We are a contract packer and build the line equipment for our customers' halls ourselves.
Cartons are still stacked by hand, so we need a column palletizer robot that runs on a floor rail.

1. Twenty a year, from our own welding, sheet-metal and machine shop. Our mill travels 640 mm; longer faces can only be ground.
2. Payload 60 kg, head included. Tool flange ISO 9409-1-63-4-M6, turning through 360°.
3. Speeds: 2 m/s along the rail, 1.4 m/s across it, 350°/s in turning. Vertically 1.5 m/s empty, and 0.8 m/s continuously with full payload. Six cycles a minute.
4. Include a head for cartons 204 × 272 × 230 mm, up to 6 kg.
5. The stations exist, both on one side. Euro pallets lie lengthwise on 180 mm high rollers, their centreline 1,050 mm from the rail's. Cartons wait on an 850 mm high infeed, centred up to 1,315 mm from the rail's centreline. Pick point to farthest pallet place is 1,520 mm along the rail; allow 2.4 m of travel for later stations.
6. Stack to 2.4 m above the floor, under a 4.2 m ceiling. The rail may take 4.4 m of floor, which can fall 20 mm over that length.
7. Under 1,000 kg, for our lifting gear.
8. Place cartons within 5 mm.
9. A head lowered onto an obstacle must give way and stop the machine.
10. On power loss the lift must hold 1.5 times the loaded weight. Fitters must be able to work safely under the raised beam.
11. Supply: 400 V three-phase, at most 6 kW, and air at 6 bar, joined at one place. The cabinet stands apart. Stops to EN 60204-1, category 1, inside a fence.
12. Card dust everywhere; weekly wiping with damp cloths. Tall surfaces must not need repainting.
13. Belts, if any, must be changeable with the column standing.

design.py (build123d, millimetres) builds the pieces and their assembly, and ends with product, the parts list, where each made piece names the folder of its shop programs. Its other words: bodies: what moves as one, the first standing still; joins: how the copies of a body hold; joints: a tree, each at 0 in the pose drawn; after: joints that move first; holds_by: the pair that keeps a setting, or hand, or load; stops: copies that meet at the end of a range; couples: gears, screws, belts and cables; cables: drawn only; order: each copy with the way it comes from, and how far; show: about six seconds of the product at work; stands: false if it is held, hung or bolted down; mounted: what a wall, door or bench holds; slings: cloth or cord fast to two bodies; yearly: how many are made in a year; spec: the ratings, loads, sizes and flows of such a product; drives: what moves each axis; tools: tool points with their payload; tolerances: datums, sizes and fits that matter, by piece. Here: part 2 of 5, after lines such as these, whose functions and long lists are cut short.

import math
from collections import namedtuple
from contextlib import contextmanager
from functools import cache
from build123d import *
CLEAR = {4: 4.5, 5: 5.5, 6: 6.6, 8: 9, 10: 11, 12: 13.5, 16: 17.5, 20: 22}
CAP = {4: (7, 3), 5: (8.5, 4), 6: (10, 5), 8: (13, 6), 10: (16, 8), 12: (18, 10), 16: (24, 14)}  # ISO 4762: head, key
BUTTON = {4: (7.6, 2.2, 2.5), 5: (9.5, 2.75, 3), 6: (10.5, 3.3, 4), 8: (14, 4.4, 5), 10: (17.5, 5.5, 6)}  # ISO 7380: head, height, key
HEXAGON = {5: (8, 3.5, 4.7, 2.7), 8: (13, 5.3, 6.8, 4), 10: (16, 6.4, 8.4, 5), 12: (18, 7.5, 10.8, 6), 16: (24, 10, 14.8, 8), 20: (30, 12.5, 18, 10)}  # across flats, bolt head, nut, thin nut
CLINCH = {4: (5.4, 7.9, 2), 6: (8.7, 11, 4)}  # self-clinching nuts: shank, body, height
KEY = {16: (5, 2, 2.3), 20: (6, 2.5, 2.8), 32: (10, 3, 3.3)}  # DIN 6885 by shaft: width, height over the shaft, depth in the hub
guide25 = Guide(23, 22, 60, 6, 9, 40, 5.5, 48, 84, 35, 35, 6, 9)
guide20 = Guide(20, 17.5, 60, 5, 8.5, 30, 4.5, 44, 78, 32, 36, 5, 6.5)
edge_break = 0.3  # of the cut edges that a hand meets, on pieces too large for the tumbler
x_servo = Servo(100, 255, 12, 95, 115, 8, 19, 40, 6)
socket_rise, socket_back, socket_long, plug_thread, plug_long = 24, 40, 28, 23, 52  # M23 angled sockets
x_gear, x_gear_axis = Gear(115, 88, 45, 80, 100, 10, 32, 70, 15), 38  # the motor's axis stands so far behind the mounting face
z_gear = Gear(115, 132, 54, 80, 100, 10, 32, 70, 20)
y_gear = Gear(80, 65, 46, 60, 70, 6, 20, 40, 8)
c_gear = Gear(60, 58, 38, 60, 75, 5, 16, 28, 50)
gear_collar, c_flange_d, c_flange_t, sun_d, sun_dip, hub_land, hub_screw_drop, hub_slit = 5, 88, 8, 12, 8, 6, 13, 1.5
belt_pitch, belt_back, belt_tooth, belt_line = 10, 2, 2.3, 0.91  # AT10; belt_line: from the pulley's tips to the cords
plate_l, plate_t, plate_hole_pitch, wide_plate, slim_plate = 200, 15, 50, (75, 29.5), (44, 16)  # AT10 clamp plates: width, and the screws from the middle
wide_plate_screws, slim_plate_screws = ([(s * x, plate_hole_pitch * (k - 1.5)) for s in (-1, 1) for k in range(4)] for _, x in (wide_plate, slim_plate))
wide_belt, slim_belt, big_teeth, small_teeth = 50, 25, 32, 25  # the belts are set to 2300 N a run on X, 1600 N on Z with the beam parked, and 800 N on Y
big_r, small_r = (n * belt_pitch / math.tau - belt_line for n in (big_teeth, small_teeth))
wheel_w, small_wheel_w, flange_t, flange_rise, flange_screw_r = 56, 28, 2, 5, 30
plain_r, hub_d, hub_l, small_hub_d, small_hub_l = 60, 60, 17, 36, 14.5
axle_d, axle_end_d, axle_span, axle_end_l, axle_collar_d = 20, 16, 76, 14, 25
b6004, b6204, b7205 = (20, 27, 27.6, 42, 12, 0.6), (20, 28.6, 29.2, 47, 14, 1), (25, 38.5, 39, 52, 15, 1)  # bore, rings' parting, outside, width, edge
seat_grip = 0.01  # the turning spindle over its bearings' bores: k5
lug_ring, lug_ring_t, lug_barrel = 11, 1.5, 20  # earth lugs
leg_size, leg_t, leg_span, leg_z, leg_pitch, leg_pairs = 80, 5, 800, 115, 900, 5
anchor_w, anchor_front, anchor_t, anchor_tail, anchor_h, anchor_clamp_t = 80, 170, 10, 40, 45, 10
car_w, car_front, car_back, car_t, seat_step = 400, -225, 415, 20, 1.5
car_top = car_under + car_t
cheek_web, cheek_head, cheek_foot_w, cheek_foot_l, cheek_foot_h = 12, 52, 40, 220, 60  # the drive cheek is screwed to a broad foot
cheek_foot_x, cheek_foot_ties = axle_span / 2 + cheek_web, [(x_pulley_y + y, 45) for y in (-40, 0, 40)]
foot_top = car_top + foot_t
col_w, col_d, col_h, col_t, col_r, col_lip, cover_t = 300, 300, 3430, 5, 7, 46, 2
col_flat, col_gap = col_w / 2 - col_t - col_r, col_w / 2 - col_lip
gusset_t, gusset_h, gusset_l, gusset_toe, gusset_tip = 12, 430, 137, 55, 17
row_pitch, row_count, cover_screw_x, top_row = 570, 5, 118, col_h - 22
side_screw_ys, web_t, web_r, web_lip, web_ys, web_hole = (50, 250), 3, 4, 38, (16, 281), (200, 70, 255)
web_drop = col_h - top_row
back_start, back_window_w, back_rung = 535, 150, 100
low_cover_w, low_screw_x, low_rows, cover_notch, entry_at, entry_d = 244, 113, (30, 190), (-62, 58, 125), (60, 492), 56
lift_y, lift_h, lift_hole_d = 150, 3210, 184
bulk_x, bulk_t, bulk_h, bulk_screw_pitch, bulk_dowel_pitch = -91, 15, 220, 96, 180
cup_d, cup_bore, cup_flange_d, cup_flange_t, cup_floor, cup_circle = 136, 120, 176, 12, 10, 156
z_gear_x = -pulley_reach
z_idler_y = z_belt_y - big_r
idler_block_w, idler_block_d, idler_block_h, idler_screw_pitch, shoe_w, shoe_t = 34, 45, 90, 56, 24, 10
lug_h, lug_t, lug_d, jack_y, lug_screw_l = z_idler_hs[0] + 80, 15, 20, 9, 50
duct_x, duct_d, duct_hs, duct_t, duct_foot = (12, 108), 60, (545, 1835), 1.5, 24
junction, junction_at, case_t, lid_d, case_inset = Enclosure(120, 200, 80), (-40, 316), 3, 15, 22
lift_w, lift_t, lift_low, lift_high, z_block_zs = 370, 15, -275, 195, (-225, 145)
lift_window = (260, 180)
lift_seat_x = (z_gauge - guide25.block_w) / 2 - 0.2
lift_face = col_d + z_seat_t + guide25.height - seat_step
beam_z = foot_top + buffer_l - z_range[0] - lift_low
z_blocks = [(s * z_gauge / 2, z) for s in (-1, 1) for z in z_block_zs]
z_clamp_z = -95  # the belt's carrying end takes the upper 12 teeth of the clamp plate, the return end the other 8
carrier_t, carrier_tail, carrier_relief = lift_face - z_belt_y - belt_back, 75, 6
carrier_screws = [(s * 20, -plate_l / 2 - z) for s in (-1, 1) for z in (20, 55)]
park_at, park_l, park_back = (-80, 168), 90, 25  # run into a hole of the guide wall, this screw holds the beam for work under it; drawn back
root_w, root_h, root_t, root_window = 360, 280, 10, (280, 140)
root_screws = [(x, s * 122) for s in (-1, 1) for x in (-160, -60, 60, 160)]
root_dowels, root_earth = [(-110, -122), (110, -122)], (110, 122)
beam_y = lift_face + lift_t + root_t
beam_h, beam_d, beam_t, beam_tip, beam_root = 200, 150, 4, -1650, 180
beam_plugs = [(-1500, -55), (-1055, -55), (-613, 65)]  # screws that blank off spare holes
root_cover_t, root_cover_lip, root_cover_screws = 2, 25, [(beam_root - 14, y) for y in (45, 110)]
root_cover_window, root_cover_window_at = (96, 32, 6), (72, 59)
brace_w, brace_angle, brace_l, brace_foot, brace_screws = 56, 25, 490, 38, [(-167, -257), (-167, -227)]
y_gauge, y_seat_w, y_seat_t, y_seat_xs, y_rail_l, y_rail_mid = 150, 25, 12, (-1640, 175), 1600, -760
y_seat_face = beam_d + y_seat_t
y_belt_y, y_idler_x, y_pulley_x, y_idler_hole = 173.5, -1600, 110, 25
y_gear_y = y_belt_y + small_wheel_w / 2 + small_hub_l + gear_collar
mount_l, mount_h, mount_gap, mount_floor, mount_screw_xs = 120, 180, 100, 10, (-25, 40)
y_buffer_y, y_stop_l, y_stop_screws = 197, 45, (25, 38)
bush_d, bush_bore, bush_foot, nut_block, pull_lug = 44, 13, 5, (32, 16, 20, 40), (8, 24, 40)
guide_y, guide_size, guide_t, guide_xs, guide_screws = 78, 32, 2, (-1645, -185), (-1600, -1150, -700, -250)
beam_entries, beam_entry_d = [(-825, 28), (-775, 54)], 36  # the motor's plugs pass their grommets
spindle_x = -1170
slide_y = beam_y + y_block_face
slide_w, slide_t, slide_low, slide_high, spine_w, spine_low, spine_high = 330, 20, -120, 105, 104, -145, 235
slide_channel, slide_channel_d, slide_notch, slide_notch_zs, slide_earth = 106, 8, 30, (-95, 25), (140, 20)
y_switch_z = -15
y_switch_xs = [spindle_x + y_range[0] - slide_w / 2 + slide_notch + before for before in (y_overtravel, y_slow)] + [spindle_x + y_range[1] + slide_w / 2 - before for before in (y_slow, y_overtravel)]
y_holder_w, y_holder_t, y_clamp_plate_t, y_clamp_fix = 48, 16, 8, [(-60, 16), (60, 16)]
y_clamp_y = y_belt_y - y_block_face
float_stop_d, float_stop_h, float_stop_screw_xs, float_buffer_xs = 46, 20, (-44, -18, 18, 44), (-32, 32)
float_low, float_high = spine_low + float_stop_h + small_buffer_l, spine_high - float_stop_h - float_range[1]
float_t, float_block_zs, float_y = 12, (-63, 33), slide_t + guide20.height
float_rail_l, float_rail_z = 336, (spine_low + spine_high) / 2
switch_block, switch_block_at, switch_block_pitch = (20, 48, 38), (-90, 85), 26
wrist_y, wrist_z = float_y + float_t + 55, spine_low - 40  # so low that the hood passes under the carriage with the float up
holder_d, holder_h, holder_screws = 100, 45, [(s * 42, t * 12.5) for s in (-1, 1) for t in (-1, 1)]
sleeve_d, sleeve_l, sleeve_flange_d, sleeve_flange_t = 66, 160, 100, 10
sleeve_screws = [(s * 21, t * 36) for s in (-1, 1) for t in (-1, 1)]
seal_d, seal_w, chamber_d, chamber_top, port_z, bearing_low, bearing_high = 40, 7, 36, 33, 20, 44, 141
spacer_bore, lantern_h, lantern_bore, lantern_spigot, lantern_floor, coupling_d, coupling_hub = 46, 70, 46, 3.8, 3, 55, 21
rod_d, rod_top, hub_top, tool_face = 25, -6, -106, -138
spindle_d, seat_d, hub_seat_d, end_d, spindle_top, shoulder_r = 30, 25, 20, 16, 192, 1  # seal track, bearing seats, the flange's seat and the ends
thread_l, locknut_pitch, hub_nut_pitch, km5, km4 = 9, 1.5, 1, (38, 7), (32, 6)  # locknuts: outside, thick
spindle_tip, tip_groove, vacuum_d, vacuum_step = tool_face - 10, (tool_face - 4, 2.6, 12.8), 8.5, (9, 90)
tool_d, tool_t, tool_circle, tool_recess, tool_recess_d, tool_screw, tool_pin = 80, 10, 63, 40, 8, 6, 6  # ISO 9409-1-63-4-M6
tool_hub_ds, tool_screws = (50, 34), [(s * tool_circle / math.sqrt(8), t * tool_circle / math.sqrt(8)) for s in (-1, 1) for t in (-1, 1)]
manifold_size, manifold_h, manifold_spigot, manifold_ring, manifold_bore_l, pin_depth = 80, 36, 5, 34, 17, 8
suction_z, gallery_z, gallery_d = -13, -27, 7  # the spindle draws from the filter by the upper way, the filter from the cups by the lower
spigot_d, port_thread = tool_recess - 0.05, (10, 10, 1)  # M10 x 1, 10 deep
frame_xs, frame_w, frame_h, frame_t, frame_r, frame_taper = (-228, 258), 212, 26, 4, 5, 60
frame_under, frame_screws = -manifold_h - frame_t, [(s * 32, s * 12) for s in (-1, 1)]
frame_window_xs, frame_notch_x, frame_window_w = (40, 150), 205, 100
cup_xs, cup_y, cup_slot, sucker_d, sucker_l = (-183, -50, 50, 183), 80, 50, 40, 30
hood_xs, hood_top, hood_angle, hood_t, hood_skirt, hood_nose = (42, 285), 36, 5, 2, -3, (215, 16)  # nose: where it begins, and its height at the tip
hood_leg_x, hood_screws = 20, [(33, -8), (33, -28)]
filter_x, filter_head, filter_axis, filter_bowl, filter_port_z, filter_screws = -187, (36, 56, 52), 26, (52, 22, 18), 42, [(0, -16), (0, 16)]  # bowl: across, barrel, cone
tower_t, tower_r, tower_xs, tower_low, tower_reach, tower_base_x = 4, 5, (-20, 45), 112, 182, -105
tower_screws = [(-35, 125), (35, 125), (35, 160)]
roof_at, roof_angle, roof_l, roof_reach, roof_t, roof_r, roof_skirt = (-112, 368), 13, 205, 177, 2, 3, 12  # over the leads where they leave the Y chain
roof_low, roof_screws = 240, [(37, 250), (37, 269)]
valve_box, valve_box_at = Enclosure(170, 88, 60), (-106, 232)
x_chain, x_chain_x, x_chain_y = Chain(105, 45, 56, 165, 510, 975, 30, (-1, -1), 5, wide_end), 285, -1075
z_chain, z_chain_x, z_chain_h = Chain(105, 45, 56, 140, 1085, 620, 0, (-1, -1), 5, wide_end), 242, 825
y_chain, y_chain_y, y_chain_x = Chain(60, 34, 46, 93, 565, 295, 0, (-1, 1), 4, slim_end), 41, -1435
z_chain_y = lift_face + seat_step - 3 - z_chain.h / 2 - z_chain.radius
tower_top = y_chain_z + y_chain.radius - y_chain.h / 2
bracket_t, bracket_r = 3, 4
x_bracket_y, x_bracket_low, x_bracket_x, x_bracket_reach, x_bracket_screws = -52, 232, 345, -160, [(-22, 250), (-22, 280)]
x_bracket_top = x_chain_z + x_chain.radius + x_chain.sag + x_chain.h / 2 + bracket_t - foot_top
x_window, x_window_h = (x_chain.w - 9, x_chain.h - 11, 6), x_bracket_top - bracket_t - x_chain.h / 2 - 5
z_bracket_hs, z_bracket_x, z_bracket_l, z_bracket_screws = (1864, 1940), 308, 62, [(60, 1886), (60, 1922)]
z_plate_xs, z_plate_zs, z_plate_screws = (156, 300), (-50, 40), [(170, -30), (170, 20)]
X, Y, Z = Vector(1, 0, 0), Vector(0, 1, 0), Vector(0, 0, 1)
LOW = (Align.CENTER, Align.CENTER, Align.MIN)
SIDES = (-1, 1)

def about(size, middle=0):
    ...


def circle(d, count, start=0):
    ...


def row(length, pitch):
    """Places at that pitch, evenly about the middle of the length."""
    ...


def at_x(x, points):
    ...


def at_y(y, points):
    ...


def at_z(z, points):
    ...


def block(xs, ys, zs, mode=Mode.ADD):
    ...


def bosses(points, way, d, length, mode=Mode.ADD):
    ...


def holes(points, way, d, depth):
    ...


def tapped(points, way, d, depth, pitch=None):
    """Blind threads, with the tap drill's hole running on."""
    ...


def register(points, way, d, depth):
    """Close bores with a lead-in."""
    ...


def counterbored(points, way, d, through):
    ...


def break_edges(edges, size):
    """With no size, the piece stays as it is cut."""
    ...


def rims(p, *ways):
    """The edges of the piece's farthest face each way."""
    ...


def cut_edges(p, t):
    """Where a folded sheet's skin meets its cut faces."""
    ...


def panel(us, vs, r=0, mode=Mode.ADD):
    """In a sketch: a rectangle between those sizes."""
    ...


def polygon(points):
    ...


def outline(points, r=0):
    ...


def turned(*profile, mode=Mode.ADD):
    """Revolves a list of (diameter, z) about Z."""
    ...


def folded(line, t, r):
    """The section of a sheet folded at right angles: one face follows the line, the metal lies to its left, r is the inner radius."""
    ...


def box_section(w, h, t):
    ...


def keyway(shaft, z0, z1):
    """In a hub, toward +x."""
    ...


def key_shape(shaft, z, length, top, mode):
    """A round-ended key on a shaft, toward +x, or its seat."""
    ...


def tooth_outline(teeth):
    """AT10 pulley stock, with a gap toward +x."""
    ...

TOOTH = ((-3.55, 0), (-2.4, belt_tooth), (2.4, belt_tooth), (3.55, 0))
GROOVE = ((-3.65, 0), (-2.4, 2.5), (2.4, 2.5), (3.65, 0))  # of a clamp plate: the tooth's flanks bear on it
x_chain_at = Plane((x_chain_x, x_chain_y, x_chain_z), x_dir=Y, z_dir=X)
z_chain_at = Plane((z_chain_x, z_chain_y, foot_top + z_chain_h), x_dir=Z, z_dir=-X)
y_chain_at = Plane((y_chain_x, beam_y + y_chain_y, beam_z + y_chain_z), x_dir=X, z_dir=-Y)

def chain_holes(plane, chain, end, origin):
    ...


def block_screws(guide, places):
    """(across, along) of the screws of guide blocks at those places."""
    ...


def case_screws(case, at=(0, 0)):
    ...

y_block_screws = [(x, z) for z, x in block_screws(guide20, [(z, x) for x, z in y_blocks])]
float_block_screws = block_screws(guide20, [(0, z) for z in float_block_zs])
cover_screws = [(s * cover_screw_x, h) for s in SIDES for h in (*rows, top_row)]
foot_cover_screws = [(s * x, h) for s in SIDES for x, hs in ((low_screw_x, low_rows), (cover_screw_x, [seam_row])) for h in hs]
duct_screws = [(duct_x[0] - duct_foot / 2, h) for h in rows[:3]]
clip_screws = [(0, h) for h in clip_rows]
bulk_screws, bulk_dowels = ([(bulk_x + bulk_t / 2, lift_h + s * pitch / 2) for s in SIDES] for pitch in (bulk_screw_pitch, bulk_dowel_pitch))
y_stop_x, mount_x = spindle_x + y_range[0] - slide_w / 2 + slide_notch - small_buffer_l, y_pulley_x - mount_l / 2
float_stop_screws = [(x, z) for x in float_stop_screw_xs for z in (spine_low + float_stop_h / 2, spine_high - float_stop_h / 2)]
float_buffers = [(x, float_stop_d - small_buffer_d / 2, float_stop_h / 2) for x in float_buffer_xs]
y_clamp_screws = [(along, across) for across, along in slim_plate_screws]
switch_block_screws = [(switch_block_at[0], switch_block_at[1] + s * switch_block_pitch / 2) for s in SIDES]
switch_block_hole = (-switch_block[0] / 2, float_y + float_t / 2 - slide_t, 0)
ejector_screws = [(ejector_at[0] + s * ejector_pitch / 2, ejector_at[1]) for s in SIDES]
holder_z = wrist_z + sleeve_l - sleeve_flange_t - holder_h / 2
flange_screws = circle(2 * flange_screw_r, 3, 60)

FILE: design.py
@cache
def make_gusset(edge=edge_break):
    with BuildPart() as p:
        extrude(Plane.YZ * outline([(0, 0), (0, gusset_h), (-gusset_tip, gusset_h), (-gusset_l, gusset_toe), (-gusset_l, 0)]), amount=gusset_t)
        break_edges(rims(p, X, -X), edge)
        holes([(0, y - cover_t, h) for y, h in x_bracket_screws], X, 6, gusset_t)
    return p.part


def web():
    """A plate across the column, with a lip folded down at each side."""
    w = col_w / 2 - col_t
    extrude(Plane.XZ.offset(-web_ys[1]) * folded([(w, -web_lip), (w, 0), (-w, 0), (-w, -web_lip)], web_t, web_r), amount=web_ys[1] - web_ys[0])
    for s in SIDES:
        holes([(s * w, y, -web_drop) for y in side_screw_ys], X * -s, CLINCH[6][0], web_t)


@cache
def make_diaphragm():
    with BuildPart() as p:
        web()
        with BuildSketch():
            panel(about(web_hole[0]), web_hole[1:], 20)
        extrude(amount=-web_t, mode=Mode.SUBTRACT)
    return p.part


@cache
def make_cap():
    with BuildPart() as p:
        web()
    return p.part


@cache
def make_bulkhead():  # its length is milled to the welded column's measure
    ys = (cover_t + col_t - lift_y, col_d - col_t - lift_y)
    with BuildPart() as p:
        with BuildSketch(Plane.YZ):
            panel(ys, about(bulk_h))
        extrude(amount=bulk_t)
        register([(0, 0, 0)], X, cup_d, bulk_t)
        holes(at_x(0, circle(cup_circle, 6)), X, 8, bulk_t)
        for y, way in zip(ys, (Y, -Y)):
            tapped([(bulk_t / 2, y, h - lift_h) for _, h in bulk_screws], way, 8, 18)
            holes([(bulk_t / 2, y, h - lift_h) for _, h in bulk_dowels], way, 8, 17)
    return p.part


@cache
def make_reducer_cup():
    seat, top, d = z_gear_x - bulk_x, z_gear_x - bulk_x + cup_flange_t, cup_d - 0.1
    with BuildPart() as p:
        turned((z_gear.spigot, -cup_floor), (d - 2, -cup_floor), (d, 1 - cup_floor), (d, seat), (cup_flange_d, seat), (cup_flange_d, top),
               (cup_bore + 2, top), (cup_bore, top - 1), (cup_bore, 0), (z_gear.spigot + 1, 0), (z_gear.spigot, -0.5))
        holes(at_z(top, circle(cup_circle, 6, 30)), -Z, CLEAR[8], cup_flange_t)
        holes(at_z(0, circle(z_gear.circle, 4, 45)), -Z, CLEAR[z_gear.screw], cup_floor)
    return p.part


@cache
def make_idler_block():
    face = col_d - col_t - z_idler_y
    with BuildPart() as p:
        block(about(idler_block_w), (face - idler_block_d, face), about(idler_block_h))
        holes([(-idler_block_w / 2, 0, 0)], X, axle_end_d, idler_block_w)
        tapped([(0, face, s * idler_screw_pitch / 2) for s in SIDES], -Y, 10, 19)
    return p.part


@cache
def make_idler_shoe():
    with BuildPart() as p:
        with BuildSketch(Plane.XZ):
            RectangleRounded(shoe_w + 6, idler_block_h, 3)
        extrude(amount=-shoe_t)
        holes([(0, 0, s * idler_screw_pitch / 2) for s in SIDES], Y, CLEAR[10], shoe_t)
    return p.part


@cache
def make_jack_lug():
    with BuildPart() as p:
        block(about(shoe_w), (0, lug_d), (0, lug_t))
        holes([(0, jack_y, 0)], Z, 8, lug_t)
    return p.part


@cache
def make_cover(edge=edge_break):
    with BuildPart() as p:
        with BuildSketch(Plane.XZ):
            panel(about(2 * col_flat), (back_start, col_h), 2)
        extrude(amount=-cover_t)
        break_edges(rims(p, -Y), edge)
        holes(at_y(0, [*cover_screws, *duct_screws, *clip_screws, (0, top_row)]), Y, CLEAR[6], cover_t)
        holes(at_y(0, bulk_screws), Y, BUTTON[8][0] + 3, cover_t)  # it comes off over these heads
    return p.part


@cache
def make_foot_cover(edge=edge_break):  # opens the X drive by itself
    (left, right, top), step, low = cover_notch, gusset_h + 8, 8
    foot_x, foot_h = cheek_foot_x + cheek_foot_w + 10, car_top + cheek_foot_h - foot_top + 14
    with BuildPart() as p:
        half = [(low_cover_w / 2, low), (low_cover_w / 2, step), (col_flat, step), (col_flat, back_start - 1)]
        notch = [(left, low), (left, top), (right, top), (right, foot_h), (foot_x, foot_h), (foot_x, low)]
        extrude(Plane.XZ * outline(half + [(-x, h) for x, h in half[::-1]] + notch, 2), amount=-cover_t)
        break_edges(rims(p, -Y), edge)
        holes(at_y(0, foot_cover_screws), Y, CLEAR[6], cover_t)
        holes(at_y(0, case_screws(junction, junction_at)), Y, CLINCH[4][0], cover_t)
        holes(at_y(0, [entry_at]), Y, entry_d, cover_t)
    return p.part


@cache
def make_duct(edge=edge_break):
    left, right = duct_x[0] + duct_t, duct_x[1] - duct_t
    with BuildPart() as p:
        line = [(right, 0), (right, duct_t - duct_d), (left, duct_t - duct_d), (left, 0), (duct_x[0] - duct_foot, 0)]
        extrude(folded(line, duct_t, duct_t), amount=duct_hs[1] - duct_hs[0])
        break_edges(cut_edges(p, duct_t), edge)
        holes([(x, 0, h - duct_hs[0]) for x, h in duct_screws], -Y, CLEAR[5], duct_t)
    return p.part


@cache
def make_x_chain_bracket():
    t, side, wall = bracket_t, col_flat, x_bracket_y + bracket_t
    with BuildPart() as p:
        line = [(x_bracket_x, wall), (side + t, wall), (side + t, -8)]
        extrude(Plane.XY.offset(x_bracket_low) * folded(line, t, bracket_r), amount=x_bracket_top - x_bracket_low - 20)
        line = [(wall, x_bracket_low), (wall, x_bracket_top), (x_bracket_reach, x_bracket_top)]
        extrude(Plane.YZ.offset(x_bracket_x) * folded(line, t, bracket_r), amount=2 * (x_chain_x - x_bracket_x))
        with BuildSketch(Plane.XZ.offset(-wall)):  # the cables' way
            panel(about(x_window[0], x_chain_x), about(x_window[1], x_window_h), x_window[2])
        extrude(amount=t, mode=Mode.SUBTRACT)
        holes(at_x(side, x_bracket_screws), X, CLEAR[6], t)
        holes(chain_holes(x_chain_at, x_chain, 1, (0, 0, foot_top)), Z, CLEAR[5], t)
    return p.part


@cache
def make_z_chain_bracket():
    wall, side = z_chain_y - z_chain.radius - z_chain.h / 2, col_w / 2 + bracket_t
    with BuildPart() as p:
        line = [(z_bracket_x, wall), (side, wall), (side, wall + z_bracket_l)]
        extrude(folded(line, bracket_t, bracket_r), amount=z_bracket_hs[1] - z_bracket_hs[0])
        holes([(side, y, h - z_bracket_hs[0]) for y, h in z_bracket_screws], -X, CLEAR[5], bracket_t)
        holes(chain_holes(z_chain_at, z_chain, 0, (0, 0, foot_top + z_bracket_hs[0])), -Y, CLEAR[5], bracket_t)
    return p.part


# ================================================================ made pieces: lift plate and beam
@cache
def make_lift_plate(edge=edge_break):
    with BuildPart() as p:
        with BuildSketch(Plane.XZ):
            panel(about(lift_w), (lift_low, lift_high), 6)
            RectangleRounded(*lift_window, 20, mode=Mode.SUBTRACT)
        extrude(amount=-lift_t)
        for s in SIDES:  # seats for the guide blocks
            block((s * lift_seat_x, s * lift_w / 2), (0, seat_step), (lift_low, lift_high), Mode.SUBTRACT)
        break_edges([e for f in p.faces().filter_by(Axis.Y) for e in f.edges() if round(abs(e.center().X), 1) != lift_seat_x], edge)
        counterbored(at_y(lift_t, block_screws(guide25, z_blocks)), -Y, 6, lift_t)
        holes([(x, 0, z_clamp_z + z) for x, z in carrier_screws], Y, CLEAR[10], lift_t)
        holes(at_y(0, root_screws), Y, 12, lift_t)
        holes(at_y(0, root_dowels + brace_screws), Y, 10, lift_t)
        holes(at_y(0, z_plate_screws), Y, 6, lift_t)
        holes(at_y(0, [park_at]), Y, 20, lift_t)
    return p.part


@cache
def make_z_belt_carrier():  # screwed on under the beam, so that the belt is changed with the beam in place
    low = -plate_l / 2 - carrier_tail
    with BuildPart() as p:
        block(about(anchor_w), (low, plate_l / 2), (0, carrier_t))
        block(about(anchor_w), (low, -plate_l / 2), (0, carrier_relief), Mode.SUBTRACT)  # passes the lower idler
        counterbored(at_z(carrier_t, wide_plate_screws), -Z, 8, carrier_t)
        holes(at_z(0, carrier_screws), Z, 10, carrier_t)
    return p.part


@cache
def make_z_chain_plate():
    with BuildPart() as p:
        with BuildSketch(Plane.XZ):
            panel(z_plate_xs, z_plate_zs, 5)
        extrude(amount=bracket_t)
        holes(at_y(0, z_plate_screws), -Y, CLEAR[6], bracket_t)
        holes(chain_holes(z_chain_at, z_chain, 1, (0, lift_face + seat_step, beam_z)), Y, CLEAR[5], bracket_t)
    return p.part


@cache
def make_beam_tube(edge=edge_break):
    with BuildPart() as p:
        extrude(Plane.YZ.offset(beam_tip) * Pos(beam_d / 2, 0) * box_section(beam_d, beam_h, beam_t), amount=beam_root - beam_tip)
        break_edges(rims(p, X, -X), edge)
        holes([(y_idler_x, beam_d, 0)], -Y, y_idler_hole, beam_t)
        holes([(x, beam_d, y_switch_z) for x in y_switch_xs], -Y, 12, beam_t)
        holes(at_z(beam_h / 2, beam_entries), -Z, beam_entry_d, beam_t)
        for s in SIDES:
            holes(at_z(s * beam_h / 2, root_cover_screws), Z * -s, 4, beam_t)
        holes([(x, guide_y + guide_size / 2 + 4, beam_h / 2) for x in guide_screws], -Z, 4, beam_t)
        holes(chain_holes(y_chain_at, y_chain, 0, (0, beam_y, beam_z)), -Z, y_chain.screw, beam_t)
        holes(at_y(0, beam_plugs), Y, 4, beam_t)
        holes([(y_pulley_x + x, beam_d, s * y_gauge / 2) for x in mount_screw_xs for s in SIDES], -Y, CLEAR[8], beam_t)  # for the screws' tips
        holes([(y_pulley_x, beam_d, 0)], -Y, CLEAR[16], beam_t)  # for the head of the pulley's screw
    return p.part


@cache
def make_root_cover():
    t, h, face = root_cover_t, beam_h / 2, beam_root + root_cover_t
    with BuildPart() as p:
        line = [(beam_root - root_cover_lip, h), (face, h), (face, -h), (beam_root - root_cover_lip, -h)]
        extrude(Plane.XZ.offset(-beam_t) * folded(line, t, t), amount=2 * beam_t - beam_d)
        with BuildSketch(Plane.YZ.offset(face)):  # the cables' way
            with Locations(root_cover_window_at):
                RectangleRounded(*root_cover_window)
        extrude(amount=t, mode=Mode.SUBTRACT)
        for s in SIDES:
            holes(at_z(s * h, root_cover_screws), Z * s, CLEAR[4], t)
    return p.part


@cache
def make_root_plate(edge=edge_break):  # faced before welding; the beam lies on this face while the Y seats are ground
    with BuildPart() as p:
        with BuildSketch(Plane.XZ):
            RectangleRounded(root_w, root_h, 6)
            RectangleRounded(*root_window, 20, mode=Mode.SUBTRACT)
        extrude(amount=root_t)
        break_edges(rims(p, Y, -Y), edge)
        holes(at_y(0, root_screws), -Y, CLEAR[12], root_t)
        holes(at_y(0, root_dowels), -Y, 10, root_t)
        holes(at_y(0, [root_earth]), -Y, 5, root_t)
    return p.part


@cache
def make_brace(edge=edge_break):
    a = math.radians(brace_angle)
    run, across, heel = Vector(-math.cos(a), math.sin(a)), Vector(math.sin(a), math.cos(a)) * brace_w, Vector(-lift_w / 2, lift_low)
    rise = brace_w / math.cos(a)
    with BuildPart() as p:
        corners = [heel, heel + X * brace_foot, heel + Vector(brace_foot, rise + 4), heel + Vector(-4 / math.tan(a), rise + 4), heel + run * brace_l + across, heel + run * brace_l]
        extrude(Plane.XZ * outline([(c.X, c.Y) for c in corners]), amount=root_t)
        break_edges(rims(p, Y, -Y), edge)
        holes(at_y(0, brace_screws), -Y, CLEAR[10], root_t)
    return p.part


@cache
def make_y_seat():
    with BuildPart() as p:
        block(y_seat_xs, (0, y_seat_t), about(y_seat_w))
        holes([(y_rail_mid + x, 0, 0) for x in row(y_rail_l, guide20.pitch)], Y, guide20.screw, y_seat_t)
        holes([(y_pulley_x + x, 0, 0) for x in mount_screw_xs], Y, 8, y_seat_t)
        holes([(y_stop_x - x, 0, 0) for x in y_stop_screws], Y, 6, y_seat_t)
    return p.part


@cache
def make_pull_lug():
    t, deep, high = pull_lug
    with BuildPart() as p:
        block((0, t), (-deep, 0), about(high))
        holes([(0, -nut_block[2] / 2 - 1, 0)], X, CLEAR[8], t)
    return p.part


@cache
def make_nut_block():
    front, back, deep, high = nut_block
    with BuildPart() as p:
        block((-front, back), (-deep, 0), about(high))
        holes([(0, 0, 0)], -Y, 12, deep)
        tapped([(-front, -deep / 2 - 1, 0)], X, 8, 18)
    return p.part


@cache
def make_idler_bush():
    shoulder = y_belt_y - small_wheel_w / 2 - beam_d
    top = shoulder + small_wheel_w - 0.3
    with BuildPart() as p:
        turned((bush_bore, 0), (bush_d, 0), (bush_d, bush_foot), (axle_collar_d + 1, bush_foot), (axle_collar_d + 1, shoulder), (axle_d, shoulder), (axle_d, top - 0.5), (axle_d - 1, top), (bush_bore, top))
    return p.part


@cache
def make_y_drive_mount():
    deep = y_gear_y - y_seat_face
    with BuildPart() as p:
        block(about(mount_l), (-deep, 0), about(mount_h))
        block(about(mount_l), (-deep, -mount_floor), about(mount_gap), Mode.SUBTRACT)
        register([(0, 0, 0)], -Y, y_gear.spigot, mount_floor)
        holes(at_y(0, circle(y_gear.circle, 4, 45)), -Y, CLEAR[y_gear.screw], mount_floor)
        counterbored([(x, 0, s * y_gauge / 2) for x in mount_screw_xs for s in SIDES], -Y, 8, deep)
        tapped([(-mount_l / 2, y_buffer_y - y_gear_y, -y_gauge / 2)], X, 6, 13)
    return p.part


@cache
def make_y_stop():
    with BuildPart() as p:
        block((-y_stop_l, 0), (0, y_gear_y - y_seat_face), about(y_seat_w))
        holes([(-x, 0, 0) for x in y_stop_screws], Y, CLEAR[6], y_gear_y - y_seat_face)
        tapped([(0, y_buffer_y - y_seat_face, 0)], -X, 6, 13)
    return p.part


@cache
def make_y_chain_guide(edge=edge_break):
    with BuildPart() as p:
        extrude(Plane.YZ.offset(guide_xs[0]) * folded([(0, guide_size), (0, 0), (guide_size, 0)], guide_t, guide_t), amount=guide_xs[1] - guide_xs[0])
        break_edges(cut_edges(p, guide_t), edge)
        holes([(x, guide_size / 2 + 4, 0) for x in guide_screws], Z, CLEAR[4], guide_t)
    return p.part


# ================================================================ made pieces: Y carriage, float, wrist and head
@cache
def make_y_carriage(edge=edge_break):
    with BuildPart() as p:
        half = [(spine_w / 2, spine_low), (spine_w / 2, slide_low), (slide_w / 2, slide_low), (slide_w / 2, slide_high), (spine_w / 2, slide_high), (spine_w / 2, spine_high)]
        (low, high), left = slide_notch_zs, -slide_w / 2
        notch = [(left, high), (left + slide_notch, high), (left + slide_notch, low), (left, low)]  # passes the stop and the idler's bolt
        other = [(-x, z) for x, z in half[::-1]]
        extrude(Plane.XZ * outline(half + other[:3] + notch + other[3:], 6), amount=-slide_t)
        break_edges(rims(p, Y, -Y), edge)
        block(about(slide_w), (0, slide_channel_d), about(slide_channel), Mode.SUBTRACT)  # the belt's way
        counterbored(at_y(slide_t, y_block_screws), -Y, 5, slide_t)
        holes(at_y(0, y_clamp_fix), Y, CLEAR[6], slide_t)
        holes(at_y(0, [(0, float_rail_z + z) for z in row(float_rail_l, guide20.pitch)] + switch_block_screws + [slide_earth]), Y, 5, slide_t)
        holes(at_y(0, float_stop_screws + tower_screws), Y, 6, slide_t)
        holes(at_y(0, ejector_screws[1:] + case_screws(valve_box, valve_box_at)[2:3]), Y, CLEAR[5], slide_t)  # room for two screws' tips
    return p.part


@cache
def make_y_belt_holder():
    face = slide_channel_d - y_clamp_y
    with BuildPart() as p:
        block(about(plate_l), (face - y_holder_w, face), (-plate_t - y_holder_t, -plate_t))
        holes(at_z(-plate_t, y_clamp_screws), -Z, 5, y_holder_t)
        tapped([(x, face, z - small_r) for x, z in y_clamp_fix], -Y, 6, 15)
    return p.part


@cache
def make_y_clamp_plate():
    with BuildPart() as p:
        Box(plate_l, slim_plate[0], y_clamp_plate_t, align=LOW)
        holes(at_z(0, y_clamp_screws), Z, CLEAR[5], y_clamp_plate_t)
    return p.part


@cache
def make_float_stop():  # the lower one carries the buffers on which the float rests
    with BuildPart() as p:
        block(about(spine_w), (0, float_stop_d), about(float_stop_h))
        counterbored([(x, float_stop_d, 0) for x in float_stop_screw_xs], -Y, 6, float_stop_d)
        tapped(float_buffers, -Z, 6, 12)
    return p.part


@cache
def make_switch_block():
    w, deep, high = switch_block
    with BuildPart() as p:
        block(about(w), (0, deep), about(high))
        holes([(0, 0, s * switch_block_pitch / 2) for s in SIDES], Y, CLEAR[5], deep)
        holes([switch_block_hole], X, 12, w)
    return p.part


@cache
def make_chain_tower():
    left, right = tower_xs
    wing, wing_low, wing_top = valve_box_at[0] - valve_box.w / 2, *about(valve_box.h, valve_box_at[1])
    with BuildPart() as p:
        extrude(Plane.YZ.offset(left) * folded([(0, tower_low), (0, tower_top), (-tower_reach, tower_top)], tower_t, tower_r), amount=right - left)
        corners = [(left, tower_low), (left, wing_top - 6), (wing, wing_top - 6), (wing, wing_low), (tower_base_x, wing_low), (tower_base_x, tower_low)]
        extrude(Plane.XZ * outline(corners), amount=tower_t)
        holes(at_y(0, tower_screws), -Y, CLEAR[6], tower_t)
        holes(at_y(0, case_screws(valve_box, valve_box_at) + ejector_screws + roof_screws), -Y, 4, tower_t)
        holes(chain_holes(y_chain_at, y_chain, 1, (spindle_x, slide_y, beam_z)), -Z, y_chain.screw, tower_t)
    return p.part


@cache
def make_chain_roof():
    a, (left, right) = math.radians(roof_angle), tower_xs
    slope = Plane(at_y(0, [roof_at])[0], x_dir=Y, z_dir=(math.cos(a), 0, -math.sin(a)))
    high, low = (slope.from_local_coords((0, -roof_skirt, s)) for s in (0, roof_l))
    with BuildPart() as p:
        extrude(slope * folded([(roof_t, -roof_skirt), (roof_t, 0), (-roof_reach, 0)], roof_t, roof_r), amount=roof_l)
        corners = [(high.X, high.Z), (low.X, low.Z), (right, tower_top), (right, roof_low), (left, roof_low), (left, tower_top), (high.X + 40, tower_top + 15)]
        extrude(Plane.XZ * outline(corners), amount=-roof_t)
        holes(at_y(0, roof_screws), Y, CLEAR[4], roof_t)
    return p.part


@cache
def make_float_plate():
    with BuildPart() as p:
        block(about(spine_w), (0, float_t), (float_low, float_high))
        counterbored(at_y(float_t, float_block_screws), -Y, 5, float_t)
        holes([(x, 0, holder_z + z) for x, z in holder_screws], Y, 8, float_t)
    return p.part


@cache
def make_sleeve_holder():
    back = float_y + float_t - wrist_y
    with BuildPart() as p:
        block(about(spine_w), (back, back + holder_d), about(holder_h))
        register([(0, 0, holder_h / 2)], -Z, sleeve_d, holder_h)
        holes(at_y(back, holder_screws), Y, CLEAR[8], holder_d)
        tapped(at_z(holder_h / 2, sleeve_screws), -Z, 6, 19)
    return p.part


@cache
def make_sleeve():
    neck, d, seat = sleeve_l - sleeve_flange_t, sleeve_d - 0.06, b7205[3]
    with BuildPart() as p:
        turned((seal_d + 1, 0), (d - 2, 0), (d, 1), (d, neck), (sleeve_flange_d, neck), (sleeve_flange_d, sleeve_l), (seat + 1, sleeve_l), (seat, sleeve_l - 0.5),
               (seat, bearing_low), (spacer_bore, bearing_low), (spacer_bore, chamber_top + seal_w + 3), (seal_d, chamber_top + seal_w), (seal_d, chamber_top),
               (chamber_d, chamber_top), (chamber_d, seal_w), (seal_d, seal_w), (seal_d, 0.5))
        holes(at_z(sleeve_l, sleeve_screws), -Z, CLEAR[6], sleeve_flange_t)
        holes([(0, 0, port_z)], -X, 10, sleeve_d)  # vacuum port, M10 x 1
    return p.part


@cache
def make_bearing_spacer():
    long = bearing_high - bearing_low - b7205[4]
    with BuildPart() as p:
        turned((spacer_bore, 0), (b7205[3] - 0.2, 0), (b7205[3] - 0.2, long), (spacer_bore, long))
    return p.part


@cache
def make_lantern():
    pilot = b7205[3] - 0.04
    with BuildPart() as p:
        turned((lantern_bore, -lantern_spigot), (pilot - 1, -lantern_spigot), (pilot, 0.5 - lantern_spigot), (pilot, 0), (sleeve_flange_d, 0), (sleeve_flange_d, lantern_h),
               (c_gear.spigot + 1, lantern_h), (c_gear.spigot, lantern_h - 0.5), (c_gear.spigot, lantern_h - 4), (coupling_d + 3, lantern_h - 4),
               (coupling_d + 3, lantern_floor), (lantern_bore, lantern_floor))
        holes([(0, 0, nut_seats[1] + thread_l - sleeve_l + coupling_hub / 2)], X, 7, sleeve_flange_d)  # for the key to the lower hub's set screw
        counterbored(at_z(lantern_h, sleeve_screws), -Z, 6, lantern_h)
        tapped(at_z(lantern_h, circle(c_gear.circle, 4)), -Z, c_gear.screw, 14)
    return p.part


nut_seats = (tool_face + tool_recess_d, bearing_high + b7205[4])
spindle_keys = ((hub_seat_d, (hub_top + nut_seats[0]) / 2, 20), (end_d, spindle_top - 13, 20))  # shaft, middle, length

@cache
def make_spindle():  # of bar that is sold quenched and tempered to 1000 MPa
    low, high, tip = tool_face + 1, nut_seats[1] + thread_l, end_d - 0.1
    groove, wide, root = tip_groove
    with BuildPart() as p:
        turned((0, spindle_tip), (tip - 2, spindle_tip), (tip, spindle_tip + 1), (tip, groove - wide), (root, groove - wide), (root, groove), (tip, groove), (tip, low),
               (hub_seat_d - 1.4, low), (hub_seat_d, low + 0.7), (hub_seat_d, hub_top), (rod_d, hub_top), (rod_d, rod_top), (spindle_d, rod_top + spindle_d - rod_d),
               (spindle_d, bearing_low - 0.5), (spindle_d - 1, bearing_low), (seat_d + seat_grip, bearing_low),
               (seat_d + seat_grip, high - 1), (seat_d - 2, high), (end_d, high), (end_d, spindle_top - 1), (end_d - 2, spindle_top), (0, spindle_top))
        roots = [e for e in p.edges().filter_by(GeomType.CIRCLE) if (round(2 * e.radius), round(e.arc_center.Z)) in ((hub_seat_d, hub_top), (seat_d, bearing_low))]
        fillet(roots, shoulder_r)
        for shaft, z, long in spindle_keys:
            key_shape(shaft, z, long, shaft, Mode.SUBTRACT)
        step, end, point = spindle_tip + vacuum_step[1], port_z + 6, math.tan(math.radians(31)) / 2
        turned((0, spindle_tip), (vacuum_step[0], spindle_tip), (vacuum_step[0], step), (vacuum_d, step + (vacuum_step[0] - vacuum_d) * point), (vacuum_d, end), (0, end + vacuum_d * point), mode=Mode.SUBTRACT)
        holes([(-spindle_d, 0, port_z)], X, 7, 2 * spindle_d)
    return p.part


@cache
def make_tool_flange():
    top = hub_top - tool_face
    with BuildPart() as p:
        turned((tool_recess + 1, 0), (tool_d - 1, 0), (tool_d, 0.5), (tool_d, tool_t - 0.5), (tool_d - 1, tool_t), (tool_hub_ds[0], tool_t), (tool_hub_ds[1], top),
               (hub_seat_d + 2 * shoulder_r, top), (hub_seat_d, top - shoulder_r), (hub_seat_d, tool_recess_d), (tool_recess, tool_recess_d), (tool_recess, 0.5))
        keyway(hub_seat_d, tool_recess_d, top)
        holes(at_z(0, tool_screws), Z, tool_screw, tool_t)
        holes([(tool_circle / 2, 0, 0)], Z, tool_pin, tool_t)
    return p.part


manifold_ports = [(Vector(0, s * manifold_size / 2, z), Y * s) for s, z in ((1, suction_z), (-1, gallery_z))] + [(Vector(s * manifold_size / 2, 0, gallery_z), X * s) for s in SIDES]


@cache
def make_manifold():
    half = manifold_size / 2
    with BuildPart() as p:
        block((-half, half), (-half, half), (-manifold_h, 0))
        turned((manifold_ring, 0), (spigot_d, 0), (spigot_d, manifold_spigot), (manifold_ring, manifold_spigot))
        register([(0, 0, 0)], -Z, end_d, manifold_bore_l)
        holes(at_z(0, tool_screws), -Z, CLEAR[tool_screw], manifold_h)
        holes([(tool_circle / 2, 0, 0)], -Z, tool_pin, pin_depth)
        for at, way in manifold_ports:
            holes([at], -way, gallery_d, half)
            tapped([at], -way, *port_thread)
        tapped(at_z(-manifold_h, frame_screws), Z, 5, 10)
        for s in SIDES:
            tapped(at_y(s * half, hood_screws), Y * -s, 4, 10)
    return p.part


@cache
def make_cup_frame(edge=edge_break):
    half = frame_w / 2
    with BuildPart() as p:
        extrude(Plane.YZ.offset(frame_xs[0]) * folded([(-half, frame_h), (-half, 0), (half, 0), (half, frame_h)], frame_t, frame_r), amount=frame_xs[1] - frame_xs[0])
        for x, s in zip(frame_xs, SIDES):
            corners = [(x, frame_h), (x - s * frame_taper, frame_h), (x, frame_t + frame_r + 2)]
            extrude(Plane.XZ * outline(corners), amount=frame_w, both=True, mode=Mode.SUBTRACT)
        with BuildSketch():
            for s in SIDES:
                panel(sorted(s * x for x in frame_window_xs), about(frame_window_w), 12)
                panel(sorted(s * x for x in (frame_notch_x, 2 * frame_notch_x)), about(frame_window_w), 12)
            with Locations(*[(x, s * cup_y) for x in cup_xs for s in SIDES]):
                SlotCenterToCenter(cup_slot, 10.5)
        extrude(amount=frame_t, mode=Mode.SUBTRACT)
        break_edges(cut_edges(p, frame_t), edge)
        holes(at_z(0, tool_screws), Z, CLEAR[tool_screw], frame_t)
        holes(at_z(0, frame_screws + [(filter_x + x, y) for x, y in filter_screws]), Z, CLEAR[5], frame_t)
    return p.part


@cache
def make_hose_hood():  # keeps cartons and sheets off the hoses on the side that faces the column
    a, half, bend = math.radians(hood_angle), manifold_size / 2 + hood_t, 2 * hood_t
    slope, long = Plane((hood_xs[0], 0, hood_top), x_dir=Y, z_dir=(math.cos(a), 0, -math.sin(a))), (hood_xs[1] - hood_xs[0]) / math.cos(a)
    root, tip, chin = (slope.from_local_coords((0, -down, s)) for down, s in ((bend, 0), (bend, long), (hood_nose[1], long)))
    leg, foot = manifold_size / 2, min(z for _, z in hood_screws) - 6
    with BuildPart() as p:
        extrude(slope * folded([(half, -bend - 1), (half, 0), (-half, 0), (-half, -bend - 1)], hood_t, hood_t), amount=long)
        corners = [(root.X, root.Z), (tip.X, tip.Z), (chin.X, chin.Z), (hood_nose[0], hood_skirt), (leg, hood_skirt), (leg, foot), (hood_leg_x, foot), (hood_leg_x, root.Z - 8)]
        for y in (-half, half - hood_t):
            extrude(Plane.XZ.offset(-y) * outline(corners), amount=-hood_t)
        for s in SIDES:
            holes(at_y(s * half, hood_screws), Y * -s, CLEAR[4], hood_t)
    return p.part


# ================================================================ standard parts
def hexagon(flats, z0, z1, mode=Mode.ADD):
    with BuildSketch(mode=Mode.PRIVATE) as s:
        RegularPolygon(flats / 2, 6, major_radius=False)
    extrude(Pos(0, 0, z0) * s.sketch, amount=z1 - z0, mode=mode)


def shank(d, length):
    return [(0, -length), (d - 1, -length), (d, 0.5 - length), (d, 0)]


@cache
def cap_screw(d, length):
    head, key = CAP[d]
    with BuildPart() as p:
        turned(*shank(d, length), (head, 0), (head, 0.9 * d), (head - 0.2 * d, d), (0, d))
        hexagon(key, 0.45 * d, d, Mode.SUBTRACT)
    return p.part


@cache
def button_screw(d, length):
    head, high, key = BUTTON[d]
    with BuildPart() as p:
        turned(*shank(d, length), (head, 0), (head, 0.15 * high), (0.9 * head, 0.4 * high), (0.7 * head, 0.75 * high), (0.42 * head, high), (0, high))
        hexagon(key, 0.4 * high, high, Mode.SUBTRACT)
    return p.part


@cache
def hex_bolt(d, length):
    with BuildPart() as p:
        turned(*shank(d, length), (0, 0))
        hexagon(HEXAGON[d][0], 0, HEXAGON[d][1])
    return p.part


@cache
def hex_nut(d, thin=False):
    with BuildPart() as p:
        hexagon(HEXAGON[d][0], 0, HEXAGON[d][2 + thin])
        holes([(0, 0, 0)], Z, d, d)
    return p.part


@cache
def clinch_nut(d):
    neck, body, high = CLINCH[d]
    with BuildPart() as p:
        turned((d, -0.9), (neck, -0.9), (neck, 0), (body, 0), (body, high), (d, high))
    return p.part


@cache
def make_earth_lug():
    with BuildPart() as p:
        Cylinder(lug_ring / 2, lug_ring_t, align=LOW)
        block((0, lug_barrel), about(5), (0, lug_ring_t))
        bosses([(lug_barrel / 2, 0, 3.2)], X, 6, lug_barrel / 2)
        holes([(0, 0, 0)], Z, 5.3, lug_ring_t)
    return p.part


@cache
def threaded_rod(d, length):
    with BuildPart() as p:
        turned(*shank(d, length), (0, 0))
    return p.part


@cache
def dowel(d, length):
    with BuildPart() as p:
        turned((0, 0), (0.8 * d, 0), (d, 0.1 * d), (d, length - 0.1 * d), (0.8 * d, length), (0, length))
    return p.part


@cache
def ring(bore, outside, width):
    with BuildPart() as p:
        turned((bore, 0), (outside, 0), (outside, width), (bore, width))
    return p.part


@cache
def bearing_ring(sizes, outer):
    seat, race, width = (sizes[3], sizes[2], sizes[4]) if outer else (sizes[0], sizes[1], sizes[4])
    edge = seat + math.copysign(2 * sizes[5], race - seat)
    with BuildPart() as p:
        turned((race, 0), (edge, 0), (seat, sizes[5]), (seat, width - sizes[5]), (edge, width), (race, width))
    return p.part


@cache
def make_shaft_seal():
    with BuildPart() as p:
        turned((spindle_d + 1, 0), (seal_d + 0.2, 0), (seal_d + 0.2, seal_w), (spindle_d + 1, seal_w), (spindle_d - 0.8, 0.6 * seal_w), (spindle_d - 0.8, 0.4 * seal_w))
    return p.part


@cache
def parallel_key(k):
    shaft, _, long = spindle_keys[k]
    with BuildPart() as p:
        key_shape(shaft, 0, long, shaft / 2 + KEY[shaft][1], Mode.ADD)
    return p.part


@cache
def make_o_ring():
    with BuildPart() as p:
        Torus(7.25, 1)
    return p.part


@cache
def locknut(thread, d, t):
    with BuildPart() as p:
        turned((thread, 0), (d, 0), (d, t), (thread, t))
        with PolarLocations(d / 2, 4):
            Box(4, thread / 5, t, align=LOW, mode=Mode.SUBTRACT)
    return p.part


@cache
def make_gland():
    with BuildPart() as p:
        turned((7, -8), (16, -8), (16, 0), (15.2, 3.5), (15.2, 5.5), (21.2, 5.5), (21.2, 19), (15.2, 25), (7, 25))
        hexagon(19, 0, 3.5)
        holes([(0, 0, -8)], Z, 7.2, 33)
    return p.part


@cache
def make_screen_gland():
    with BuildPart() as p:
        turned((0, -6), (20, -6), (20, 0), (19, 4), (19, 8), (22, 16), (22, 22), (16, 26), (0, 26))
        hexagon(22, 0, 4)
        hexagon(22, 8, 16)
        holes([(0, 0, -6)], Z, 11.5, 32)
    return p.part


@cache
def make_tube_plug():
    inside = leg_size - 2 * leg_t
    with BuildPart() as p:
        with BuildSketch():
            RectangleRounded(leg_size, leg_size, 2 * leg_t)
        extrude(amount=4, taper=10)
        with BuildSketch():
            RectangleRounded(inside + 0.06, inside + 0.06, leg_t)
            RectangleRounded(inside - 4, inside - 4, leg_t - 2, mode=Mode.SUBTRACT)
        extrude(amount=-15)
    return p.part


@cache
def grommet(hole, wall):
    with BuildPart() as p:
        lip = hole + 4
        turned((hole - 3, -1.5), (lip, -1.5), (lip, 0), (hole, 0), (hole, wall), (lip, wall), (lip, wall + 1.5), (hole - 3, wall + 1.5))
    return p.part


@cache
def edge_trim(w, h, r, wall):
    with BuildPart() as p:
        for z, high, grown in ((-1.5, 1.5, 2), (0, wall, 0), (wall, 1.5, 2)):
            with BuildSketch(Plane.XY.offset(z)):
                RectangleRounded(w + 2 * grown, h + 2 * grown, r + grown)
                RectangleRounded(w - 2, h - 2, r - 1, mode=Mode.SUBTRACT)
            extrude(amount=high)
    return p.part


# ================================================================ bought units: guides, drives, belts, chains
def rail_section(g, play=0):
    w, h = g.w / 2 + play, g.h + play
    half = [(w, 0), (w, 0.25 * g.h), (w - 0.14 * g.w, 0.4 * g.h), (w - 0.14 * g.w, 0.55 * g.h), (w, 0.72 * g.h), (w, h - 0.12 * g.h), (w - 0.1 * g.w, h)]
    return Plane.XZ * outline(half + [(-x, z) for x, z in half[::-1]])


@cache
def guide_rail(g, length):
    with BuildPart() as p:
        extrude(rail_section(g), amount=length / 2, both=True)
        tops = [(0, y, g.h) for y in row(length, g.pitch)]
        holes(tops, -Z, CLEAR[g.screw], g.h)
        holes(tops, -Z, CAP[g.screw][0] + 1, g.sink)
    return p.part


@cache
def guide_block(g):
    with BuildPart() as p:
        block(about(g.block_w), about(0.7 * g.block_l), (g.under, g.height))
        block(about(g.block_w - 2), about(g.block_l), (g.under, g.height - 1.5))  # ball returns and wipers
        extrude(rail_section(g, 0.02), amount=g.block_l, both=True, mode=Mode.SUBTRACT)
        holes(at_z(g.height, block_screws(g, [(0, 0)])), -Z, g.block_screw, g.thread)
    return p.part


def rotor_profile(m, gap=0, play=0):
    """Shaft, magnets, brake disc and encoder disc, from the flange to the back."""
    d, long = m.shaft + 2 * play, m.length
    steps = ((0.5 * m.size, 0.18, 0.62), (0.55 * m.size, 0.72, 0.75), (0.35 * m.size, 0.88, 0.9))
    lumps = [q for big, a, b in steps for q in ((d, a * long - gap), (big + 2 * gap, a * long - gap), (big + 2 * gap, b * long + gap), (d, b * long + gap))]
    return [(0, -m.reach), (d, -m.reach), *lumps, (d, 0.94 * long + gap), (0, 0.94 * long + gap)]


def sockets(m):
    """The mouths of a servo's power and encoder sockets."""
    return [Vector(m.size / 2 + socket_rise, s * max(m.size / 5, 15), m.length - socket_back - socket_long) for s in SIDES]


@cache
def servo_housing(m):
    half, corners, rear = m.size / 2, circle(m.circle, 4, 45), 0.8 * m.length
    with BuildPart() as p:
        with BuildSketch() as s:
            Rectangle(m.size, m.size)
            chamfer(s.vertices(), 0.04 * m.size)
        extrude(amount=m.flange)
        with BuildSketch(Plane.XY.offset(m.flange)) as s:
            Rectangle(m.size - 2, m.size - 2)
            chamfer(s.vertices(), (half - 1) * 2 - (m.circle / 2 - CAP[m.screw][0] / 2 - 1) * math.sqrt(2))
        extrude(amount=rear - m.flange)
        turned((0, rear), (m.size - 4, rear), (m.size - 4, m.length - 5), (m.size - 14, m.length), (0, m.length))  # encoder cover
        bosses([(0, 0, 0)], -Z, m.spigot, 3)
        holes(at_z(0, corners), Z, CLEAR[m.screw], m.flange)
        mouth = sockets(m)[1]
        block((half - 12, mouth.X + 6), about(2 * mouth.Y - 6), about(20, mouth.Z + socket_long))
        bosses(sockets(m), Z, plug_thread, socket_long + 11)
        turned(*rotor_profile(m, 0.5, 0.03), mode=Mode.SUBTRACT)
    return p.part


@cache
def servo_rotor(m):
    with BuildPart() as p:
        turned(*rotor_profile(m))
    return p.part


@cache
def make_plug():
    with BuildPart() as p:
        turned((plug_thread, 0), (27, 0), (27, 16), (24, 16), (24, 38), (20, 42), (20, plug_long), (0, plug_long), (0, 10), (plug_thread, 10))
    return p.part


def carrier_profile(g, gap=0, play=0):
    """Output shaft, collar and planet carrier, about the mounting face."""
    d, collar, big, end = g.shaft + 2 * play, g.shaft + 8 + 2 * play, 0.62 * g.d + 2 * gap, 0.7 * g.length
    return [(0, -gear_collar - g.reach), (d - 1, -gear_collar - g.reach), (d, 0.5 - gear_collar - g.reach), (d, -gear_collar), (collar, -gear_collar),
            (collar, 0.35 * g.length - gap), (big, 0.35 * g.length - gap), (big, end + gap), (0, end + gap)]


def input_profile(g, m, start, top, gap=0):
    """Sun shaft and clamping hub."""
    hub, neck = m.shaft + 2 * (m.clamp + hub_land + gap), top - m.reach - 3 - gap
    return [(0, start - gap), (sun_d + gap / 5, start - gap), (sun_d + gap / 5, neck), (hub, neck), (hub, top - 4 + 4 * gap), (0, top - 4 + 4 * gap)]


def hub_screw(m, top):
    """Where the head of the clamping hub's screw bears; it faces +y."""
    return Vector((m.shaft + m.clamp) / 2 + 2, m.clamp / 2 + 1, top - hub_screw_drop)


def adapter_shape(g, m, plane):
    """The square plate that takes the motor; the plane's origin lies at its foot."""
    with BuildSketch(mode=Mode.PRIVATE) as s:
        Rectangle(m.size, m.size)
        chamfer(s.vertices(), 0.04 * m.size)
    extrude(plane * s.sketch, amount=g.adapter)
    top = [plane.from_local_coords((a, b, g.adapter)) for a, b in [(0, 0), *circle(m.circle, 4, 45)]]
    holes(top[:1], -plane.z_dir, m.spigot, 3.5)
    holes(top[1:], -plane.z_dir, m.screw, 1.5 * m.screw + 2)
    holes([plane.from_local_coords(hub_screw(m, g.adapter))], plane.y_dir, CAP[m.clamp][0] + 2, m.size)  # for the key


@cache
def reducer_housing(g):
    with BuildPart() as p:
        turned((0, -3), (g.spigot, -3), (g.spigot, 0), (g.d, 0), (g.d, g.length), (0, g.length))
        if g is c_gear:
            bosses([(0, 0, 0)], Z, c_flange_d, c_flange_t)
            holes(at_z(0, circle(g.circle, 4)), Z, CLEAR[g.screw], c_flange_t)
        else:
            holes(at_z(0, circle(g.circle, 4, 45)), Z, g.screw, 2.2 * g.screw)
        turned(*carrier_profile(g, 0.5, 0.03), mode=Mode.SUBTRACT)
        holes([(0, 0, 0.7 * g.length)], Z, sun_d + 0.1, g.length)
    return p.part


@cache
def reducer_adapter(g, m):
    with BuildPart() as p:
        adapter_shape(g, m, Plane.XY.offset(g.length))
        turned(*input_profile(g, m, g.length, g.length + g.adapter, 0.5), mode=Mode.SUBTRACT)
    return p.part


x_gear_top = x_gear.d / 2 + x_gear.adapter
x_gear_input = Plane((0, 0, x_gear_axis), x_dir=-Z, z_dir=X)
x_gear_start = 0.31 * x_gear.d - sun_dip


@cache
def make_x_reducer_housing():
    g = x_gear
    with BuildPart() as p:
        with BuildSketch():
            RectangleRounded(g.d, g.d, 4)
        extrude(amount=g.length)
        bosses([(0, 0, 0)], -Z, g.spigot, 3)
        adapter_shape(g, x_servo, x_gear_input.offset(g.d / 2))
        holes(at_z(0, circle(g.circle, 4, 45)), Z, g.screw, 2.2 * g.screw)
        turned(*carrier_profile(g, 0.5, 0.03), mode=Mode.SUBTRACT)
        room = outline([(d / 2, z) for d, z in input_profile(g, x_servo, x_gear_start, x_gear_top, 0.5)])
        revolve(x_gear_input.location * (Plane.XZ * room), Axis(x_gear_input.origin, X), mode=Mode.SUBTRACT)
    return p.part


@cache
def reducer_output(g):
    end = -gear_collar - g.reach
    with BuildPart() as p:
        turned(*carrier_profile(g))
        key_shape(g.shaft, end + g.reach / 2, g.reach - 8, g.shaft / 2 + KEY[g.shaft][1], Mode.ADD)
        if g is x_gear:  # the crown wheel's place
            low, high = about(sun_d + 1, x_gear_axis)
            turned((2 * x_gear_start - 1, low), (g.d, low), (g.d, high), (2 * x_gear_start - 1, high), mode=Mode.SUBTRACT)
        else:
            holes([(0, 0, 0.7 * g.length)], -Z, sun_d + 1, sun_dip + 0.5)
        if g is not c_gear:
            holes([(0, 0, end)], Z, *end_thread(g))
    return p.part


def end_thread(g):
    return (12, 28) if g.shaft > 20 else (6, 16)


def input_span(g):
    return (x_gear_start, x_gear_top) if g is x_gear else (0.7 * g.length - sun_dip, g.length + g.adapter)


@cache
def reducer_input(g, m):
    start, top = input_span(g)
    seat = hub_screw(m, top)
    with BuildPart() as p:
        turned(*input_profile(g, m, start, top))
        holes([(0, 0, top)], -Z, m.shaft, m.reach + 0.5)
        root = top - 2 * hub_screw_drop
        block((0, m.size), about(hub_slit), (root, top), Mode.SUBTRACT)
        block((0, m.size), about(m.size), (root - hub_slit, root), Mode.SUBTRACT)  # frees the jaws at their foot
        holes([seat], Y, CAP[m.clamp][0] + 0.6, m.size)
        holes([seat], -Y, CLEAR[m.clamp], seat.Y)
        holes([seat], -Y, m.clamp, m.size)
    return p.part


@cache
def make_coupling():
    long = sleeve_l + lantern_h - gear_collar - nut_seats[1] - thread_l
    with BuildPart() as p:
        d, hub = coupling_d, coupling_hub
        turned((end_d, 0), (d, 0), (d, hub), (d - 3, hub), (d - 3, long - hub), (d, long - hub), (d, long), (end_d, long))
        keyway(end_d, 0, long)
    return p.part


def keyed_pulley(teeth, width, hub, hub_long, shaft):
    w, top = width / 2, width / 2 + hub_long
    extrude(outline(tooth_outline(teeth)), amount=w, both=True)
    turned((0, w), (hub, w), (hub, top - 1), (hub - 2, top), (0, top))
    turned((0, -w), (shaft, -w), (shaft, top - 0.5), (shaft + 1, top), (0, top), mode=Mode.SUBTRACT)
    keyway(shaft, -w, top)


@cache
def make_drive_pulley():
    with BuildPart() as p:
        keyed_pulley(big_teeth, wheel_w, hub_d, hub_l, z_gear.shaft)
    return p.part


@cache
def make_y_pulley():
    with BuildPart() as p:
        keyed_pulley(small_teeth, small_wheel_w, small_hub_d, small_hub_l, y_gear.shaft)
        for s in SIDES:
            tapped(at_z(s * small_wheel_w / 2, flange_screws), Z * -s, 4, 10)
    return p.part


@cache
def clamp_plate(size, hole):
    """With the AT10 tooth form, along y; the belt lies on z = 0."""
    half, grooves = plate_l / 2, [(y + along, -deep) for y in row(plate_l, belt_pitch) for along, deep in GROOVE]
    with BuildPart() as p:
        extrude(Plane.YZ * outline([(-half, 0), *grooves, (half, 0), (half, -plate_t), (-half, -plate_t)]), amount=size[0] / 2, both=True)
        holes(at_z(0, wide_plate_screws if size == wide_plate else slim_plate_screws), -Z, hole, plate_t)
    return p.part


def closed_belt(track, tooth, width):
    with BuildLine() as back:
        track.back(0, track.length)
    teeth = [track.point(tooth + k * track.step + along, -belt_line - deep) for k in range(round(track.length / track.step)) for along, deep in TOOTH]
    return Solid.extrude(Pos(0, 0, -width / 2) * Face(back.wire(), [polygon(teeth)]), Z * width)
